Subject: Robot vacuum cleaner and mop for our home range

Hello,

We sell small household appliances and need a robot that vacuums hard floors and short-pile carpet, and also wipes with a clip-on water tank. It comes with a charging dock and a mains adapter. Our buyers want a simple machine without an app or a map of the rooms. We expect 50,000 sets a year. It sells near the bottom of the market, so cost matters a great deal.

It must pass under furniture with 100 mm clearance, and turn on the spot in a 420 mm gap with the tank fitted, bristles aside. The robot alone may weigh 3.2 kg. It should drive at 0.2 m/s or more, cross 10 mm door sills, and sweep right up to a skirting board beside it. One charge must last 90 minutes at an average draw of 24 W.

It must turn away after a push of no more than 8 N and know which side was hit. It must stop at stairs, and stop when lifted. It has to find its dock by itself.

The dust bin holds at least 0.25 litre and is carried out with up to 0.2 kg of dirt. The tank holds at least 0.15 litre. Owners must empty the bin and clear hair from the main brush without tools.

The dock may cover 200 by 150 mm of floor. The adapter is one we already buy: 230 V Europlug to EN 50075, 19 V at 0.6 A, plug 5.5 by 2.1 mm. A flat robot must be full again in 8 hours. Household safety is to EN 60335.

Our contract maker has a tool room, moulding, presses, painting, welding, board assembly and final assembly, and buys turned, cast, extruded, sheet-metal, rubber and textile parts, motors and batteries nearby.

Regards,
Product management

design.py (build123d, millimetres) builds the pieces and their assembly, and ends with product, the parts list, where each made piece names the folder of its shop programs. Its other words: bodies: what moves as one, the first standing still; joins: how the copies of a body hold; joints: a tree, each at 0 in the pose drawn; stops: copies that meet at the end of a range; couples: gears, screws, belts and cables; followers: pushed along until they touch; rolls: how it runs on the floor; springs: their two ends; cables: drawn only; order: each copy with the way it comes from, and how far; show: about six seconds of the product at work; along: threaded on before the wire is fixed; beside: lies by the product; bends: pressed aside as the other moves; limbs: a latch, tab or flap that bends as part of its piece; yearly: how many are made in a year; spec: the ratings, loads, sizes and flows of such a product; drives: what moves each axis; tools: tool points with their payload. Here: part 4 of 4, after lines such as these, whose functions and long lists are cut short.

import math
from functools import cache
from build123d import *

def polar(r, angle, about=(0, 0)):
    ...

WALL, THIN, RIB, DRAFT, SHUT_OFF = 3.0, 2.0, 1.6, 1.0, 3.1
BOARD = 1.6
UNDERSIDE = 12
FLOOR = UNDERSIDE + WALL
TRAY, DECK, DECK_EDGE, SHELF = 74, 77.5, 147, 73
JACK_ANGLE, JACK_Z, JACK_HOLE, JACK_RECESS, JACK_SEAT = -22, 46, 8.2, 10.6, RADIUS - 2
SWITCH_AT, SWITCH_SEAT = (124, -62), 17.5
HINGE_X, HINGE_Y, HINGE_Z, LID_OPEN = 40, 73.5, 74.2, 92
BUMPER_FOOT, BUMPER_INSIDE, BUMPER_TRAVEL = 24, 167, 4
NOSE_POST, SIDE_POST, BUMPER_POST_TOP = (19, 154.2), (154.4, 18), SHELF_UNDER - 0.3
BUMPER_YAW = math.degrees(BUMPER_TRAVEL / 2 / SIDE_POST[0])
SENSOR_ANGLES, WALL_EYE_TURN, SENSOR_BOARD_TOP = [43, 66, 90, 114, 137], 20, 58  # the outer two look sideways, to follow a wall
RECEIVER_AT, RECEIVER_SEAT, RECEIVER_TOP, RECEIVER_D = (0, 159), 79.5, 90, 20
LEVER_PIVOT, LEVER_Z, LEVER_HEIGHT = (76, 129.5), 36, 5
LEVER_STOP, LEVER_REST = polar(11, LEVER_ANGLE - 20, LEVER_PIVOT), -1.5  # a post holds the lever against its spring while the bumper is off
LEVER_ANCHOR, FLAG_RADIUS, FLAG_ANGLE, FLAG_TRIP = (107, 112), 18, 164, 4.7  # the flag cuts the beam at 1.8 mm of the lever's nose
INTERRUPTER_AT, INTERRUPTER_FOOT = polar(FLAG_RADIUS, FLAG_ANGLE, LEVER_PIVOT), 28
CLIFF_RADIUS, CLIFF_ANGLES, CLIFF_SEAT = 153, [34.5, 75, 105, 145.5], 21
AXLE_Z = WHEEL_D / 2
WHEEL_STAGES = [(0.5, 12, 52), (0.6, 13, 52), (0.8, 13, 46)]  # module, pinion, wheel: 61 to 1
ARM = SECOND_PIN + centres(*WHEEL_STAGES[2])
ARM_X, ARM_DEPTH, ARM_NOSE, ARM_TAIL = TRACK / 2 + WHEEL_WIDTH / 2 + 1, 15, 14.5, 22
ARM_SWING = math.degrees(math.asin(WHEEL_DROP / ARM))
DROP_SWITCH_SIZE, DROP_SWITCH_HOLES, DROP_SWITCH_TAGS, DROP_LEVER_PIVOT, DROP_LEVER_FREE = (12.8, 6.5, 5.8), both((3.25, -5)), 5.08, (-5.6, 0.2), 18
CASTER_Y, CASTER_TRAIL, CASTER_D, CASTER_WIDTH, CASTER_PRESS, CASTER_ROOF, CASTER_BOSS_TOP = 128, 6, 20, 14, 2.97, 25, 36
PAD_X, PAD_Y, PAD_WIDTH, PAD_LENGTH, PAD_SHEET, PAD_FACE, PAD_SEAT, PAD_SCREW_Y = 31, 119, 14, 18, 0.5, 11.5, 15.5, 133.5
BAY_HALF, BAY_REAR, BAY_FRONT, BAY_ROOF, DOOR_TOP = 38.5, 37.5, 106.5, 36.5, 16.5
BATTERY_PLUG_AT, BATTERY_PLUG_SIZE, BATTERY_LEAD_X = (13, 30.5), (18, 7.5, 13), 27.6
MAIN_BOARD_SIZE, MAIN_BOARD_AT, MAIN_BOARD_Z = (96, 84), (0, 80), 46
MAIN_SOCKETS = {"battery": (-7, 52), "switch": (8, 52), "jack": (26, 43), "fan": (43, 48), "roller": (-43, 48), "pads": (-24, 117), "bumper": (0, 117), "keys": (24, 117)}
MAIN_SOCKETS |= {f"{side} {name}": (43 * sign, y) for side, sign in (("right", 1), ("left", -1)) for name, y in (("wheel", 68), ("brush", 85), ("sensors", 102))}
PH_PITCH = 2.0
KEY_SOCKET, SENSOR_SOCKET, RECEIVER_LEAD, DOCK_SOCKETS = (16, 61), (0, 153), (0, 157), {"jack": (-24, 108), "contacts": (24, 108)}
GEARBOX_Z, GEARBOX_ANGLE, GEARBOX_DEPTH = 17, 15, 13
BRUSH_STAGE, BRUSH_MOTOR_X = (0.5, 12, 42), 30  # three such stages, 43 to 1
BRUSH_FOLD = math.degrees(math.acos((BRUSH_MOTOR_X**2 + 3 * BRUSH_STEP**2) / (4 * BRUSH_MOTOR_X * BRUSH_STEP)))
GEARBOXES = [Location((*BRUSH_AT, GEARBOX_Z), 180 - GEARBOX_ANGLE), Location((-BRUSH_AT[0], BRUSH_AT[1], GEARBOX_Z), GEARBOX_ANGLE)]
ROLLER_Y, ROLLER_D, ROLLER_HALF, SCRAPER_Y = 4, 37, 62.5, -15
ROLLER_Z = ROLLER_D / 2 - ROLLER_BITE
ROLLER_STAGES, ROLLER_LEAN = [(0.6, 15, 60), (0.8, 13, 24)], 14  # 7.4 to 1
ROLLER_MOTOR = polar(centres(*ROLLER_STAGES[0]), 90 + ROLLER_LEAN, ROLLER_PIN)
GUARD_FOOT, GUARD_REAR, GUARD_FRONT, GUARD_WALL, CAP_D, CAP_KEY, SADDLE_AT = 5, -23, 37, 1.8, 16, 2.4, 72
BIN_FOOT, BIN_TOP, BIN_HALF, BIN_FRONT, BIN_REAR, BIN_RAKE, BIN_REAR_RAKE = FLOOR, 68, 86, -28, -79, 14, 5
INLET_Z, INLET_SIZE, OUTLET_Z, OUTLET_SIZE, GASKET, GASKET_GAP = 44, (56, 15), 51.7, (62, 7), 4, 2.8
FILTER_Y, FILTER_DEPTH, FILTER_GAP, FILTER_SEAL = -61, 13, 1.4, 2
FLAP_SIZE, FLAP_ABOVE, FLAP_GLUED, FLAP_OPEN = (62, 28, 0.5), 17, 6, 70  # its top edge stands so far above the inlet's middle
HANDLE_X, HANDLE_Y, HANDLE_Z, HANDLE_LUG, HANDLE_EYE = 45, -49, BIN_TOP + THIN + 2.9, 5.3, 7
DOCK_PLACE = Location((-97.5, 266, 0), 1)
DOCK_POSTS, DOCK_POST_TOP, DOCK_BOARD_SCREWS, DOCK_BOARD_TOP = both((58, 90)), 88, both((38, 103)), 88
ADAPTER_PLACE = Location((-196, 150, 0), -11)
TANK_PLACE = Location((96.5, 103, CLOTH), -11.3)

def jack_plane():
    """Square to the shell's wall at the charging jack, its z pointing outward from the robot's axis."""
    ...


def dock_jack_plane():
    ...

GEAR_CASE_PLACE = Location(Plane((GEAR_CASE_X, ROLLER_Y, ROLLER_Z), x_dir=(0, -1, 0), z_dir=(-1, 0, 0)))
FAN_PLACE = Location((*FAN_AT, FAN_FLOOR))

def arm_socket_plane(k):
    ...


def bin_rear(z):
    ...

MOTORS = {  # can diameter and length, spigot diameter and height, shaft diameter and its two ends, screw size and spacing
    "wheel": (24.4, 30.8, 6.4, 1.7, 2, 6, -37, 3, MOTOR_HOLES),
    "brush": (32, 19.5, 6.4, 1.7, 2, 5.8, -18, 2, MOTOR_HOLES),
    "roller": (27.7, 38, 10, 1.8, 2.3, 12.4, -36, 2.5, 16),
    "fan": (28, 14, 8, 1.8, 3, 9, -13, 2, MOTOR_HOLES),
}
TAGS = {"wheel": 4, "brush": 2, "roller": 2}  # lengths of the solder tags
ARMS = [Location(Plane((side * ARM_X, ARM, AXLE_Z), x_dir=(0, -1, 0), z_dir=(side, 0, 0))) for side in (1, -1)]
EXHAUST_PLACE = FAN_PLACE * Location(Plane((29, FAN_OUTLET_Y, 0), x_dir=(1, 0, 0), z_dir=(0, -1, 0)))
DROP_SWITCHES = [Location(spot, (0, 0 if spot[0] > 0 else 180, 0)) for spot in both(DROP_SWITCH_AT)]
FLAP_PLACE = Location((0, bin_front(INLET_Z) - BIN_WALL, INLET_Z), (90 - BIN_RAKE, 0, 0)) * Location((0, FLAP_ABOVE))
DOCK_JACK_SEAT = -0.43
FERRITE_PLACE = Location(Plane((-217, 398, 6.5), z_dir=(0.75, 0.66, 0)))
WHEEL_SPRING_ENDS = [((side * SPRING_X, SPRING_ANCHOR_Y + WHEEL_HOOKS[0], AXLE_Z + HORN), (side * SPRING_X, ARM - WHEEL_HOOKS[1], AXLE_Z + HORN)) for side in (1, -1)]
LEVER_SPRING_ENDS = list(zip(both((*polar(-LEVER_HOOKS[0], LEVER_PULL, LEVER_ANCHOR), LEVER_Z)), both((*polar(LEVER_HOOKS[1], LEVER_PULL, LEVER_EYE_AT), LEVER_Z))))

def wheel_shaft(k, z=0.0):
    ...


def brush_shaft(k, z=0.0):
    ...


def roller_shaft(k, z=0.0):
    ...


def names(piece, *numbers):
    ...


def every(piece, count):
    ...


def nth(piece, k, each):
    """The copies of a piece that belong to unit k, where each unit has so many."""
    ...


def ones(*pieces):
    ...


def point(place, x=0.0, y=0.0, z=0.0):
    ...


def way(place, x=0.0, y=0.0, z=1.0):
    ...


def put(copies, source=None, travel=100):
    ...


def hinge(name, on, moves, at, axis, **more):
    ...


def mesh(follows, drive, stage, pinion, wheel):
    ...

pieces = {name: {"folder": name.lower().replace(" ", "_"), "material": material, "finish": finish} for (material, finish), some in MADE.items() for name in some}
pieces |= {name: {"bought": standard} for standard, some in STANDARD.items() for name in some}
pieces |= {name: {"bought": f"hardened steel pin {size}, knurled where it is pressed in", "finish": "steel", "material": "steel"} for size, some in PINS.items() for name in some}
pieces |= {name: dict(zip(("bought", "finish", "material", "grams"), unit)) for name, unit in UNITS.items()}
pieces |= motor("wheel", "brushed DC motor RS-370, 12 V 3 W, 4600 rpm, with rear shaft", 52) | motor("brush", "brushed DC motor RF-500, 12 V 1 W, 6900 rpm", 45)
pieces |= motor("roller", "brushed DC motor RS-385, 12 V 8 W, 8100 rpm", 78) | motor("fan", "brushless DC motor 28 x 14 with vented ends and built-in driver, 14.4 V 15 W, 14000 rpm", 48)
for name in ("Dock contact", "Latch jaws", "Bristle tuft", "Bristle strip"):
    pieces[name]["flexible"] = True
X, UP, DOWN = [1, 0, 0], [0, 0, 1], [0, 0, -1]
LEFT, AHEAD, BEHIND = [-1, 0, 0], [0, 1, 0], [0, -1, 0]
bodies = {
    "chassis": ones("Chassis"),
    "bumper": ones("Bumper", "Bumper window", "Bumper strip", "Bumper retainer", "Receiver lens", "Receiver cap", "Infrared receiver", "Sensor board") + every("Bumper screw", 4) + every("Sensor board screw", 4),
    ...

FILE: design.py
joints = [
    # A hit on the nose moves both levers by 3.7; one on a flank moves that side's by 2.6 and the other by 1.1, so that only one trips
    {"name": "bumper", "type": "turn-slide", "on": "chassis", "moves": "bumper", "at": [0, NOSE_POST[1], SHELF], "axis": BEHIND, "about": UP,
     "range": {"slide": [0, BUMPER_TRAVEL], "turn": [-BUMPER_YAW, BUMPER_YAW]}, "after": {"bumper.slide": BUMPER_TRAVEL / 2}},
    hinge("lid", "chassis", "lid", (0, HINGE_Y, HINGE_Z), LEFT, range=[0, LID_OPEN], holds_by=ones("Latch jaws", "Lid")),
    {"name": "bin", "type": "slide", "on": "chassis", "moves": "bin", "at": [0, HANDLE_Y, BIN_FOOT], "axis": UP, "range": [0, 70], "after": {"lid": LID_OPEN}, "comes_out": True, "holds_by": "hand"},
    hinge("bin handle", "bin", "bin handle", (0, HANDLE_Y, HANDLE_Z), X, range=[0, 90], after={"lid": LID_OPEN}, holds_by="hand"),
    hinge("caster swivel", "chassis", "caster", (0, CASTER_Y, CASTER_ROOF), UP),  # its stem and thrust collar go in with silicone grease
    hinge("caster roller", "caster", "caster roller", (0, CASTER_Y - CASTER_TRAIL, CASTER_D / 2), LEFT),
    hinge("roller", "chassis", "roller", (0, ROLLER_Y, ROLLER_Z), LEFT),  # it sweeps backward, up the scraper
    hinge("roller cluster", "chassis", "roller cluster", point(roller_shaft(1, 8)), LEFT),
    hinge("roller rotor", "chassis", "roller rotor", point(roller_shaft(0)), LEFT),
    hinge("fan", "chassis", "fan", point(FAN_PLACE), DOWN),
]
stops = [
    *({"joint": "bumper.slide", "at": end, "between": ones("Bumper", "Top shell")} for end in (0, BUMPER_TRAVEL)),
    {"joint": "lid", "at": 0, "between": ones("Lid", "Latch jaws")},
    {"joint": "lid", "at": LID_OPEN, "between": ones("Lid", "Front panel")},
    {"joint": "bin", "at": 0, "between": ones("Dust bin", "Chassis")},
    *({"joint": "bin handle", "at": end, "between": ones("Bin handle", "Bin cover")} for end in (0, 90)),
]
couples = [mesh("roller cluster", "roller", ROLLER_STAGES[1], *ones("Roller cluster", "Roller gear")), mesh("roller rotor", "roller cluster", ROLLER_STAGES[0], *ones("Roller pinion", "Roller cluster"))]
drives = [
    {"joint": "roller", "by": ones("Roller motor", "Roller motor rotor"), "rated": 0.05, "peak": 0.18, "speed": 6600},
    {"joint": "fan", "by": ones("Fan motor", "Fan motor rotor"), "rated": 0.008, "peak": 0.02, "speed": 84000},
]

# Sensors sit in pockets, and drop switches on pegs, under a bead of hot melt. Welds are ultrasonic. The mop cloth also clings to the hook tapes
joins = [[f"{a}-1", f"{b}-1", how] for a, b, how in [
    ("Lid badge", "Lid", "glue"), ("Lid latch", "Top shell", "snap"), ("Bumper window", "Bumper", "glue"), ("Receiver lens", "Bumper", "glue"), ("Receiver cap", "Receiver lens", "glue"),
    ("Infrared receiver", "Bumper", "glue"), ("Caster pin", "Caster fork", "press"), ("Roller pinion", "Roller motor rotor", "press"), ("Roller gear pin", "Roller gear case", "press"),
    ("Drive plug", "Roller core", "glue"), ("Idle plug", "Roller core", "glue"), ("Scraper", "Roller guard", "glue"), ("Inlet gasket", "Roller chamber", "glue"),
    ("Roller guard", "Chassis", "snap"), ("Inlet flap", "Dust bin", "glue"), ("Tank base", "Mop cloth", "rests"),
    ("Bin cover", "Dust bin", "snap"), ("Fine filter", "Filter frame", "glue"), ("Filter seal", "Filter frame", "glue"), ("Outlet gasket", "Intake duct", "glue"), ("Intake duct", "Fan cover", "weld"),
    ("Impeller", "Fan motor rotor", "press"), ("Impeller shroud", "Impeller", "weld"), ("Exhaust duct", "Fan housing", "glue"), ("Muffler", "Exhaust duct", "glue"),
    ("Main switch", "Chassis", "snap"), ("Bumper strip", "Bumper retainer", "glue"), ("Battery plug", "Chassis", "rests"), ("Dock lamp", "Dock board", "solder"), ("Barrel plug", "Dock jack", "press"),
    ("Tank top", "Tank base", "weld"), ("Tank label", "Tank top", "glue"), ("Filler plug", "Tank top", "press")]]
joins += [[copy, f"{holder}-1", how] for piece, count, holder, how in [
    ("Hinge pin", 2, "Front panel", "press"), ("Touch electrode", 5, "Key board", "solder"), ("Bump sensor", 2, "Chassis", "glue"), ("Cliff sensor", 4, "Chassis", "glue"),
    ("Roller bush", 2, "Roller gear case", "press"), ("Hook tape", 2, "Tank base", "glue"), ("Handle pin", 2, "Bin cover", "press"),
    ("Tank magnet", 2, "Chassis", "glue"), ("Wick", 4, "Tank base", "press"), ("Wick pad", 2, "Tank top", "glue")] for copy in every(piece, count)]
springs, followers, modules, brushes = [], [], [], []

for k, (side, sign) in enumerate([("right", 1), ("left", -1)]):
    own = lambda *some: [f"{piece}-{k + 1}" for piece in some]
    cover, housing = ones(f"{side.capitalize()} arm cover", f"{side.capitalize()} wheel housing")
    wheel_pinion, brush_pinion = names("Motor pinion", k + 1, k + 3)
    inner_bush, outer_bush = names("Axle bush", k + 1, k + 3)
    upper_cluster, lower_cluster = names("Brush cluster", k + 1, k + 3)
    out, inward = [sign, 0, 0], [-sign, 0, 0]
    bodies |= {
        f"{side} arm": [cover, inner_bush, outer_bush, *own("Arm case", "Wheel motor", "Wheel encoder", "Felt washer"), *nth("Arm screw", k, 3), *nth("Wheel motor screw", k, 2), *nth("Arm gear pin", k, 2)],
        f"{side} wheel": own("Axle gear", "Wheel", "Tyre", "Wheel screw"),
        f"{side} second cluster": own("Second cluster"),
        f"{side} first cluster": own("First cluster"),
        f"{side} wheel rotor": [wheel_pinion, *own("Wheel motor rotor", "Encoder magnet")],
        f"{side} brush": [*own("Brush gear", "Brush hub", "Brush screw"), *nth("Bristle tuft", k, 3)],
        f"{side} brush lower cluster": [lower_cluster],
        f"{side} brush upper cluster": [upper_cluster],
        f"{side} brush rotor": [brush_pinion, *own("Brush motor rotor")],
        f"{side} bump lever": own("Bump lever"),
        f"{side} drop switch": own("Drop switch lever"),
    }
    wheel_train = [f"{side} {name}" for name in ("wheel rotor", "first cluster", "second cluster", "wheel")]
    brush_train = [f"{side} {name}" for name in ("brush rotor", "brush upper cluster", "brush lower cluster", "brush")]
    wheel_gears, brush_gears = [wheel_pinion, *own("First cluster", "Second cluster", "Axle gear")], [brush_pinion, upper_cluster, lower_cluster, *own("Brush gear")]
    joints.append(hinge(f"{side} suspension", "chassis", f"{side} arm", point(ARMS[k]), X, range=[0, ARM_SWING], lifted=True))
    joints += [hinge(name, f"{side} arm", name, point(wheel_shaft(n)[k]), LEFT) for n, name in enumerate(wheel_train)]
    joints += [hinge(name, "chassis", name, point(brush_shaft(n, 7)[k]), [0, 0, sign]) for n, name in enumerate(brush_train)]
    joints.append(hinge(f"{side} bump lever", "chassis", f"{side} bump lever", (sign * LEVER_PIVOT[0], LEVER_PIVOT[1], LEVER_Z), [0, 0, sign], range=[LEVER_REST, 10.5]))
    joints.append(hinge(f"{side} drop switch", "chassis", f"{side} drop switch", point(DROP_SWITCHES[k], *DROP_LEVER_PIVOT), [0, 0, -sign], range=[0, DROP_LEVER_FREE]))
    followers.append({"joint": f"{side} drop switch", "between": [*own("Drop switch lever"), cover], "toward": -1})
    stops.append({"joint": f"{side} bump lever", "at": LEVER_REST, "between": [*own("Bump lever"), "Chassis-1"]})
    stops += [{"joint": f"{side} suspension", "at": end, "between": [cover, housing]} for end in (0, ARM_SWING)]
    for n in (2, 1, 0):
        couples.append(mesh(wheel_train[n], wheel_train[n + 1], WHEEL_STAGES[n], *wheel_gears[n:n + 2]))
        couples.append(mesh(brush_train[n], brush_train[n + 1], BRUSH_STAGE, *brush_gears[n:n + 2]))
    drives.append({"joint": f"{side} wheel", "by": own("Wheel motor", "Wheel motor rotor"), "rated": 0.2, "peak": 0.6, "speed": 450})
    drives.append({"joint": f"{side} brush", "by": own("Brush motor", "Brush motor rotor"), "rated": 0.03, "peak": 0.15, "speed": 960})
    followers.append({"joint": f"{side} bump lever", "between": [*own("Bump lever"), "Bumper-1"], "toward": -1})
    springs.append({"copy": f"Wheel spring-{k + 1}", "from": ["chassis", WHEEL_SPRING_ENDS[k][0]], "to": [f"{side} arm", WHEEL_SPRING_ENDS[k][1]]})
    springs.append({"copy": f"Lever spring-{k + 1}", "from": ["chassis", LEVER_SPRING_ENDS[k][0]], "to": [f"{side} bump lever", LEVER_SPRING_ENDS[k][1]]})
    joins += [[wheel_pinion, *own("Wheel motor rotor"), "press"], [*own("Encoder magnet", "Wheel motor rotor"), "press"], [*own("Wheel encoder", "Wheel motor"), "solder"],
              [inner_bush, *own("Arm case"), "press"], [outer_bush, cover, "press"], [*own("Tyre", "Wheel"), "press"], [*own("Drop switch"), housing, "glue"],
              [brush_pinion, *own("Brush motor rotor"), "press"], [*own("Brush bush", "Brush gearbox"), "press"], *([pin, *own("Arm case"), "press"] for pin in nth("Arm gear pin", k, 2)),
              *([pin, *own("Brush gearbox"), "press"] for pin in nth("Brush gear pin", k, 2)), *([tuft, *own("Brush hub"), "glue"] for tuft in nth("Bristle tuft", k, 3))]
    modules += [
        {"group": f"{side} tyred wheel", "steps": [put(own("Wheel")), put(own("Tyre"), inward, 20)]},
        {"group": f"{side} bushed cover", "steps": [put(cover), put(outer_bush, inward, 15)]},
        {"group": f"{side} wheel module", "steps": [
            put(own("Arm case")), put(inner_bush, inward, 15), put(own("Wheel motor", "Wheel motor rotor"), inward, 20), put(nth("Wheel motor screw", k, 2), out, 25),
            put(wheel_pinion, out, 20), put(nth("Arm gear pin", k, 2), out, 20), *(put(gear, out, 30) for gear in wheel_gears[1:]), put(f"@{side} bushed cover", out, 15),
            put(nth("Arm screw", k, 3), out, 15), put(own("Felt washer"), inward, 45), put(f"@{side} tyred wheel", inward, 45), put(own("Wheel screw"), inward, 45),
            put(own("Wheel encoder"), inward, 15), put(own("Encoder magnet"), inward, 15)]},
        put(f"@{side} wheel module", UP), put(housing, UP), put(nth("Housing screw", k, 3), UP), put(own("Drop switch", "Drop switch lever"), UP, 30),
        put(own("Wheel spring"), UP, 30), put(own("Spring anchor washer"), UP, 30), put(own("Spring anchor screw"), UP, 30),
        {"group": f"{side} brush motor", "steps": [put(own("Brush gearbox lid")), put(own("Brush motor", "Brush motor rotor"), UP, 20), put(nth("Brush motor screw", k, 2), DOWN, 20), put(brush_pinion, DOWN, 20)]},
        {"group": f"{side} brush drive", "steps": [put(own("Brush gearbox")), put(own("Brush bush"), DOWN, 10), put(nth("Brush gear pin", k, 2), UP, 20), *(put(gear, UP, 30) for gear in brush_gears[:0:-1]), put(f"@{side} brush motor", UP, 20)]},
        put(f"@{side} brush drive", UP), put(nth("Gearbox screw", k, 3), UP),
    ]
    brushes += [
        {"group": f"{side} side brush", "steps": [put(own("Brush hub")), *(put(tuft, way(brush_shaft(3)[k], *arm_socket_plane(n).z_dir), 20) for n, tuft in enumerate(nth("Bristle tuft", k, 3)))]},
        put(f"@{side} side brush", DOWN, 30), put(own("Brush screw"), DOWN, 30),
    ]

JACK_OUT, DOCK_JACK_OUT = way(Location(jack_plane())), way(DOCK_PLACE * Location(dock_jack_plane()))
order = [
    put("Chassis-1"), put(every("Charging pad", 2), DOWN, 30), put(every("Pad screw", 2), DOWN, 30), put(every("Cliff sensor", 4), UP), put(every("Bump sensor", 2), UP),
    put("Main switch-1", DOWN, 40), put(every("Tank magnet", 2), DOWN, 40),
    {"group": "caster", "steps": [put("Caster fork-1"), put("Caster roller-1", DOWN, 30), put("Caster pin-1", X, 40)]},
    put("@caster", DOWN, 40), put("Caster washer-1", UP), put("Caster screw-1", UP),
    *modules,
    {"group": "roller unit", "steps": [
        put("Roller gear case-1"), put("Roller bush-2", X, 20), put("Roller bush-1", X, 20), put(ones("Roller motor", "Roller motor rotor"), X, 30), put(every("Roller motor screw", 2), LEFT, 25),
        put("Roller pinion-1", LEFT, 20), put("Roller gear pin-1", LEFT, 20), put("Roller gear-1", LEFT, 30), put("Roller cluster-1", LEFT, 20), put("Gear case cover-1", LEFT, 15),
        put(every("Gear cover screw", 3), LEFT, 15), put("Drive socket-1", X, 50), put("Socket screw-1", X, 50), {"put": ["Roller chamber-1"], "path": [[0, 0, 0.5], [60, 0, 0]]},
        put("Inlet gasket-1", BEHIND, 30)]},
    put("@roller unit", UP), put(every("Gear case screw", 2), UP), put(every("Chamber screw", 4), DOWN, 30),
    {"group": "impeller", "steps": [put("Impeller-1"), put("Impeller shroud-1", UP, 10)]},
    {"group": "fan intake", "steps": [put("Fan cover-1"), put("Intake duct-1", UP, 20), put("Outlet gasket-1", AHEAD, 20)]},
    {"group": "fan", "steps": [
        put("Fan housing-1"), put(ones("Fan motor", "Fan motor rotor"), DOWN, 20), put(every("Fan motor screw", 2), UP, 25), put("@impeller", UP, 20), put("@fan intake", UP, 20),
        put(every("Fan cover screw", 3), UP, 25), put("Fan grommet-1", LEFT, 20), put(names("Fan grommet", 2, 3), X, 30), put("Exhaust duct-1", BEHIND, 20), put("Muffler-1", BEHIND, 20)]},
    put("@fan", UP), put(every("Fan washer", 3), UP), put(every("Fan screw", 3), UP),
    put(every("Bump lever", 2), UP), put(every("Lever washer", 2), UP), put(every("Lever screw", 2), UP), put(every("Lever spring", 2), UP), put(every("Lever anchor washer", 2), UP),
    put(every("Lever anchor screw", 2), UP), put("Battery plug-1", UP), put("Main board-1", UP), put(every("Main board screw", 4), UP),
    {"group": "filter", "steps": [put("Filter frame-1"), put("Filter seal-1", AHEAD, 20), put("Prefilter-1", BEHIND, 20), put("Fine filter-1", BEHIND, 20)]},
    {"group": "bin cover", "steps": [put("Bin cover-1"), put("Bin handle-1", UP, 15), put("Handle pin-1", X, 30), put("Handle pin-2", LEFT, 30)]},
    {"group": "bin", "steps": [put("Dust bin-1"), {"put": ["Inlet flap-1"], "path": [[0, -5, 0], [0, 0, 45]]}, put("@filter", UP, 60), put("@bin cover", UP, 30)]},
    put("@bin", UP),
    {"group": "lid", "steps": [put("Lid-1"), put("Lid badge-1", UP, 10), put("Front panel-1", DOWN, 30), put("Hinge pin-1", X, 90), put("Hinge pin-2", LEFT, 90)]},
    {"group": "key board", "steps": [put("Key board-1"), put(every("Touch electrode", 5), UP, 15)]},
    {"group": "top", "steps": [
        put("Top shell-1"), put(ones("Lid latch", "Latch jaws"), UP, 30), put("@lid", UP, 30), put(every("Panel screw", 4), DOWN, 70), put("@key board", DOWN, 70),
        put(every("Key board screw", 4), DOWN, 70), put("Charging jack-1", JACK_OUT, 30), {"put": ["Jack nut-1"], "path": [[-15 * v for v in JACK_OUT], [0, 0, -50]]}]},
    put("@top", UP), put(every("Shell screw", 8), DOWN),
    {"group": "bumper", "steps": [
        put("Bumper-1"), put("Bumper window-1", AHEAD, 170), put("Infrared receiver-1", UP, 15), put("Receiver lens-1", UP, 15), put("Receiver cap-1", UP, 15),
        put("Sensor board-1", DOWN, 50), put(every("Sensor board screw", 4), DOWN, 50)]},
    {"put": ["@bumper"], "path": [[0, 0, 3.6], [0, 190, 0]]},
    {"group": "retainer", "steps": [put("Bumper retainer-1"), put("Bumper strip-1", UP, 70)]},
    put("@retainer", DOWN), put(every("Bumper screw", 4), DOWN),
    put("Battery-1", DOWN, 50), put("Battery door-1", DOWN, 30), put(every("Door screw", 2), DOWN, 30),
    {"group": "roller", "steps": [put("Roller core-1"), put(every("Roller blade", 2) + every("Bristle strip", 2), X, 140), put("Drive plug-1", LEFT, 20), put("Idle plug-1", X, 20), put("Bearing cap-1", X, 20)]},
    {"put": ["@roller"], "path": [[4.75, 0, 0], [0, 0, -50]]},
    {"group": "guard", "steps": [put("Roller guard-1"), put("Scraper-1", DOWN, 20)]},
    {"put": ["@guard"], "turn": {"at": [0, GUARD_REAR, UNDERSIDE], "axis": LEFT, "angle": 35}, "from": DOWN, "travel": 30},
    *brushes,
    {"group": "dock cap", "steps": [put("Dock cap-1"), put("Dock lamp-1", DOWN, 20), put("Dock board-1", DOWN, 20), put(every("Dock board screw", 2), DOWN, 20)]},
    {"group": "dock tower", "steps": [put("Dock tower-1"), put("Dock jack-1", DOCK_JACK_OUT, 30), {"put": ["Dock jack nut-1"], "path": [[-12 * v for v in DOCK_JACK_OUT], [0, 0, -30]]}]},
    {"group": "dock", "steps": [
        put("Dock base-1"), put(every("Dock contact", 2), DOWN, 20), put(every("Contact screw", 2), DOWN, 20), put("@dock tower", UP), put("@dock cap", UP, 30),
        put(every("Dock screw", 2), DOWN), put("Dock sole-1", DOWN, 20), put(every("Sole screw", 4), DOWN, 20), put("Barrel plug-1", DOCK_JACK_OUT, 30)]},
    {"group": "tank", "steps": [
        put("Tank base-1"), put(every("Wick", 4), UP, 10), put("Tank top-1", UP, 40), put(every("Wick pad", 2), UP, 40), put("Tank label-1", UP, 40), put(every("Peg magnet", 2), UP, 40),
        put(every("Tank screw", 2) + every("Tank stud screw", 2), UP, 40), put("Filler plug-1", UP, 20), put(every("Hook tape", 2), DOWN, 10), put("Mop cloth-1", DOWN, 10)]},
    put("@dock", UP, 120), put("@tank", way(TANK_PLACE, 0, 1, 0), 120), put(ones("Adapter") + every("Adapter pin", 2), UP), put("Ferrite-1", UP),
]


def lead(d, colour, corners, ends_on="chassis", radius=0):
    """A cable along straight runs, with round bends. Only its last point belongs to the body that it ends on."""
    corners, through = [Vector(corner) for corner in corners], []
    runs = [b - a for a, b in zip(corners, corners[1:])]
    for corner, before, after in zip(corners[1:], runs, runs[1:]):
        room = min(run.length * (0.95 if run in (runs[0], runs[-1]) else 0.49) for run in (before, after))
        reach = min((radius or 3.4 * d) * math.tan(math.radians(before.get_angle(after) / 2)), room)
        through += [(corner - before.normalized() * reach, before), (corner + after.normalized() * reach, after)]
    through = [(corners[0], runs[0]), *through[:None if ends_on == "chassis" else -2], (corners[-1], runs[-1])]
    on = ["chassis"] * (len(through) - 1) + [ends_on]
    return {"d": d, "finish": f"{colour} plastic", "through": [[body, list(spot), list(run.normalized())] for body, (spot, run) in zip(on, through)]}


def loom(cores, apart, corners, ends_on="chassis"):
    """Cores (diameter, colour, place in the row) that run side by side."""
    return [lead(d, colour, [Vector(corner) + Vector(apart) * n for corner in corners], ends_on) for d, colour, n in cores]


def ph_pins(count, *numbers):
    """How far a pin of a PH socket, or the middle of several, lies from the socket's middle, away from pin 1."""
    return PH_PITCH * (sum(numbers) / len(numbers) - (count + 1) / 2)


def plugged(socket, height, dx=0.0, dy=0.0):
    """A lead's first run, up out of its socket on the main board."""
    x, y = MAIN_SOCKETS[socket]
    return [(x + dx, y + dy, MAIN_BOARD_Z + BOARD + 0.8), (x + dx, y + dy, height)]


def plugged_behind(socket, dx):
    """A lead's first run, rearward out of a side-entry socket."""
    x, y = MAIN_SOCKETS[socket]
    return [(x + dx, y, MAIN_BOARD_Z + BOARD + 0.8), (x + dx, 28.5, 53.5)]


def sided(sign, *corners):
    return [(sign * x, y, z) for x, y, z in corners]


# Rails
#   14.4 V, 4 A: the pack (own protection board and thermistor), through the fuse and the main switch, which cuts every drive; there is no stop button
#   3.3 V, 0.3 A: step-down converter on the main board, fed through diodes by the pack or the adapter, for the controller, encoders, sensors and keys
#   19 V, 0.6 A: the adapter, through the dock's contacts and the pads or through the jack, to a BQ24650 on the main board, which charges at 0.49 A up to 16.76 V,
#     watches the pack's thermistor, and starts by itself on a flat pack, with the main switch on or off
# Drivers and inputs, all on the main board
#   wheel motors, 1.5 A stalled: a DRV8870 bridge each, which limits them to 0.7 A and so to 0.6 N m; a red and black pair and a four-core encoder cable each
#   roller motor, 2.5 A stalled, and side brush motors, 0.6 A: low-side MOSFETs with flyback diodes, and shunts by which a jam is cut off; red and black pairs
#   fan, 1.1 A, with its own driver: a red and black pair, and a blue pair for speed line and tachometer
#   drop switches, bump sensors and cliff sensors: controller inputs, on yellow leads to the wheel and sensor sockets
#   sensor board with the infrared receiver: the bumper's loom; key board: the keys' loom
PAD_LEG = PAD_Y - PAD_LENGTH / 2 + PAD_SHEET
cables = [
    # Both looms are plugged into the main board first. Their service loops, 240 and 190 long, let the other ends go in with the top held 150 above and the bumper 120 ahead
    # Each is wired pin to pin: red is 3.3 V on pin 1, black is ground on pin 2, grey the signals
    *(lead(d, colour, [*plugged("keys", 66.3 + n, -pin), (-75, 110, 66.3 + n), (-75, 95, 66.3 + n), (KEY_SOCKET[0] + pin, 95 + pin, 63.5), (KEY_SOCKET[0] + pin, KEY_SOCKET[1], 63.5)])
      for d, colour, n, pin in ((1, "red", 1.6, ph_pins(6, 1)), (1, "black", 0.5, ph_pins(6, 2)), (2, "grey", -1.2, ph_pins(6, 3, 6)))),
    *(lead(d, colour, [*plugged("bumper", 63.5 + n, -pin), (-34, 123, 63.5 + n), (-34, 140, 63.5 + n), (34, 140, 63.5 + n), (34, 123, 63.5 + n), (-pin, 124, 59 + n), (-pin, 141, 54),
                       (-pin, SENSOR_SOCKET[1], 54)], "bumper")
      for d, colour, n, pin in ((1, "red", 1.8, ph_pins(9, 1)), (1, "black", 0.7, ph_pins(9, 2)), (2.4, "grey", -1.1, ph_pins(9, 3, 9)))),
    *({"d": 0.9, "finish": f"{colour} plastic", "through": [["bumper", [0, RECEIVER_LEAD[1] + row, SENSOR_BOARD_TOP], UP], ["bumper", [x, RECEIVER_LEAD[1], RECEIVER_SEAT - 1], UP]]}
      for colour, row, x in (("red", 4, 1.5), ("black", 2, 0), ("white", 0, -1.5))),
    lead(1.3, "red", [*plugged("pads", 60, 1.25), (-20, 127, 60), (-14, 137, 44), (26, 127, 42), (26, 119, 21), (26, PAD_LEG, 21)]),
    lead(1.3, "black", [*plugged("pads", 60, -1.25), (-26, 129, 60), (-26, 126, 40), (-26, 119, 21), (-26, PAD_LEG, 21)]),
]
for d, colour, n in ((1.6, "red", 1), (1.2, "white", 0), (1.6, "black", -1)):
    (plug_x, plug_y), half, drop = BATTERY_PLUG_AT, BATTERY_PLUG_SIZE[0] / 2, MAIN_SOCKETS["battery"][0] + 3.96 * n
    pole = FLOOR + BATTERY_PLUG_SIZE[2] / 2 + 3.96 * n
    cables += [lead(d, colour, [*plugged_behind("battery", 3.96 * n), (drop, plug_y, pole), (plug_x - half, plug_y, pole)]),
               lead(d, colour, [(plug_x + half, plug_y, pole), (BATTERY_LEAD_X, plug_y, pole), (BATTERY_LEAD_X, BAY_REAR + 1, pole)])]
for d, colour, n, pin in ((1.3, "red", -1.5, ph_pins(4, 1)), (1.3, "black", 0, ph_pins(4, 2)), (1.6, "blue", 1.6, ph_pins(4, 3, 4))):
    cables.append(lead(d, colour, [*plugged("fan", 61.5 + n, 0, pin), (66, 30, 61.5 + n), (94, 16, 45 + n), (94, -80, 45 + n), (56, -128, 31 + n), (20, -128.5, 22 + n),
                                   point(FAN_PLACE, MOTORS["fan"][0] / 2, 0, n - 8)]))
for colour, n in (("red", 1), ("black", -1)):
    roller_tag = point(GEAR_CASE_PLACE, *polar(n * 10.35, 90 + ROLLER_LEAN, ROLLER_MOTOR), -MOTORS["roller"][1] - TAGS["roller"])
    switch_tag = (SWITCH_AT[0] + 3.5 * n, SWITCH_AT[1], SWITCH_SEAT + 17.1)
    jack_tag, dock_tag = (lambda z: point(Location(jack_plane()), 0, n, JACK_SEAT - z)), (lambda z: point(DOCK_PLACE * Location(dock_jack_plane()), n, 0, DOCK_JACK_SEAT - z))
    dock_plug = lambda socket, z: point(DOCK_PLACE, DOCK_SOCKETS[socket][0] + n, DOCK_SOCKETS[socket][1], z)
    cables += [
        lead(1.3, colour, [*plugged("roller", 59 + n, 0, n), (-34, 28, 59 + n), (-34, *roller_tag[1:]), roller_tag]),
        lead(1.6, "red", [*plugged_behind("switch", -1.98 * n), (70, 24, 54 + n), (98, 14, 45 + n), (98, -56, 45 + n), (*switch_tag[:2], 44 + n), switch_tag]),
        lead(1.3, colour, [*plugged("jack", 60 + n, -1.25 * n), (38, 34, 57 + n), (72, 32, 53 + n), (98, 18, 50 + n), (98, -48, 50 + n), jack_tag(25), jack_tag(13)]),
        lead(1.3, colour, [dock_tag(13), dock_tag(36), dock_plug("jack", 50), dock_plug("jack", DOCK_BOARD_TOP - BOARD - 0.8)]),
        lead(1.3, colour, [*(point(DOCK_PLACE, n * PAD_X, y, z) for y, z in ((95, 5.45), (104, 5.45), (104, 25))), dock_plug("contacts", 65), dock_plug("contacts", DOCK_BOARD_TOP - BOARD - 0.8)]),
    ]
    for box, side, sign in zip(GEARBOXES, ("right", "left"), (1, -1)):
        # The left brush's leads are crossed, so that the two turn opposite ways
        brush_tag = point(box, *polar(sign * n * 12.5, BRUSH_FOLD, (BRUSH_MOTOR_X, 0)), GEARBOX_DEPTH + THIN + MOTORS["brush"][1] + TAGS["brush"])
        drop_tag = point(DROP_SWITCHES[0], DROP_SWITCH_TAGS * (n - 1) / 2, -DROP_SWITCH_SIZE[1] - 3)
        wheel_tag = (ARM_X - MOTORS["wheel"][1] - TAGS["wheel"], ARM - 8.7 * n, AXLE_Z)
        cables += [
            lead(1.2, colour, [*plugged(f"{side} brush", 58.8, 0, n), (*brush_tag[:2], 58.8), brush_tag]),
            lead(1.2, colour, plugged(f"{side} wheel", 59.5 + n, 0, -6 - n) + sided(sign, (64, 64 - n, 59.5 + n), (77, 64 - n, 48), (79, wheel_tag[1], 36), wheel_tag), f"{side} arm"),
            lead(1, "yellow", plugged(f"{side} wheel", 58.8, 0, 6 + n) + sided(sign, (88, 76 + n, 58.8), (112, 30 - n, 62), (drop_tag[0], 30 - n, 62), drop_tag)),
        ]
for side, sign in (("right", 1), ("left", -1)):
    outer_cliff, fork = polar(CLIFF_RADIUS, CLIFF_ANGLES[0]), polar(4, FLAG_ANGLE, INTERRUPTER_AT)
    cables += [
        *loom([(1, "orange", ph_pins(8, 3)), (1, "black", ph_pins(8, 4)), (1.4, "green", ph_pins(8, 5, 6))], AHEAD,
              plugged(f"{side} wheel", 58.5) + sided(sign, (62, 70, 58.5), (71, 70, 44), (ARM_X - 33.8, ARM, 44)), f"{side} arm"),
        lead(1.8, "yellow", plugged(f"{side} sensors", 63, 0, -4) + sided(sign, (90, 92, 63), (108, 84, 46), (*outer_cliff, 44), (*outer_cliff, CLIFF_SEAT + 10))),
        lead(1.8, "yellow", plugged(f"{side} sensors", 61, 0, 4) + sided(sign, (34, 123, 61), (35, 132, 44), (37, 146.5, 42), (37, 146.5, CLIFF_SEAT + 10))),
        lead(1.6, "yellow", plugged(f"{side} sensors", 59) + sided(sign, (55, 118, 58), (55, 124, 46), (*fork, 45), (*fork, INTERRUPTER_FOOT + 10))),
    ]
plug_end = lambda z: point(DOCK_PLACE * Location(dock_jack_plane()), 0, 0, DOCK_JACK_SEAT + 30 + z)
cables.append(lead(2.5, "black", [
    point(ADAPTER_PLACE, -2, 44, 21), point(ADAPTER_PLACE, -2, 58, 21), (-192, 232, 1.3), (-191, 254, 1.3), (-204, 276, 1.3), (-219, 306, 1.3), (-225, 332, 1.3), (-222, 356, 1.3),
    (-208, 376, 1.3), (-203, 392, 4), point(FERRITE_PLACE, 0, 0, 26), point(FERRITE_PLACE, 0, 0, -24), (-235, 364, 12), plug_end(16), plug_end(0)], radius=30))

product = {
    "name": "Robot vacuum cleaner and mop with dock and water tank",
    "yearly": 50000,
    "pieces": pieces,
    "bodies": bodies,
    "joins": joins,
    "joints": joints,
    "stops": stops,
    "couples": couples,
    "followers": followers,
    "springs": springs,
    "drives": drives,
    "bends": [ones("Latch jaws", "Lid"), *([tuft, met] for tuft in nth("Bristle tuft", 0, 3) for met in ones("Tank top", "Tank base", "Mop cloth") + names("Wick", 1, 3))],
    "limbs": [{"name": "inlet flap", "of": "Inlet flap-1", "box": [[-FLAP_SIZE[0], -FLAP_SIZE[1] - 1, -1], [FLAP_SIZE[0], -FLAP_GLUED, 1]],
               "at": point(FLAP_PLACE, 0, -FLAP_GLUED, FLAP_SIZE[2] / 2), "axis": LEFT, "range": [0, FLAP_OPEN]}],
    "tools": [{"on": "Dust bin-1", "at": [0, HANDLE_Y, BIN_TOP / 2], "payload_kg": 0.2}],
    "rolls": {"along": AHEAD, "wheels": [["right wheel", "Tyre-1"], ["left wheel", "Tyre-2"], ["caster roller", "Caster roller-1"]]},
    "beside": ones("Dock base", "Mop cloth", "Adapter", "Ferrite"),
    "cables": cables,
    "order": order,
    "show": [
        {"move": {"roll": -200, "caster swivel": 180, "right brush": 720, "left brush": 720, "roller": 1800, "fan": 3600}, "seconds": 2},
        {"move": {"roll": -100, "caster swivel": 360, "right brush": 1440, "left brush": 1440, "roller": 3600, "fan": 7200}, "seconds": 1.5},
        {"move": {"bumper.slide": BUMPER_TRAVEL}, "seconds": 0.2},
        {"move": {"bumper.slide": BUMPER_TRAVEL / 2, "bumper.turn": -BUMPER_YAW}, "seconds": 0.2},
        {"move": {"bumper.slide": 0, "bumper.turn": 0, "lid": LID_OPEN}, "seconds": 1},
        {"move": {"bin handle": 90}, "seconds": 0.5},
        {"move": {"bin": 70}, "seconds": 1},
    ],
    "spec": {"grams": 2800, "volts": 14.4, "watts": 24, "run_hours": 1.5, "flows": [
        {"of": "air", "in": [0, ROLLER_Y, ROLLER_Z + ROLLER_D / 2 + 1], "out": [0, FILTER_Y + 10, OUTLET_Z], "open": {"inlet flap": FLAP_OPEN}, "bore": 8},
        {"of": "air", "in": [0, bin_rear(OUTLET_Z) + 4, OUTLET_Z], "out": list((EXHAUST_PLACE * Location((0, 10, 5))).position), "bore": 5}]},
}
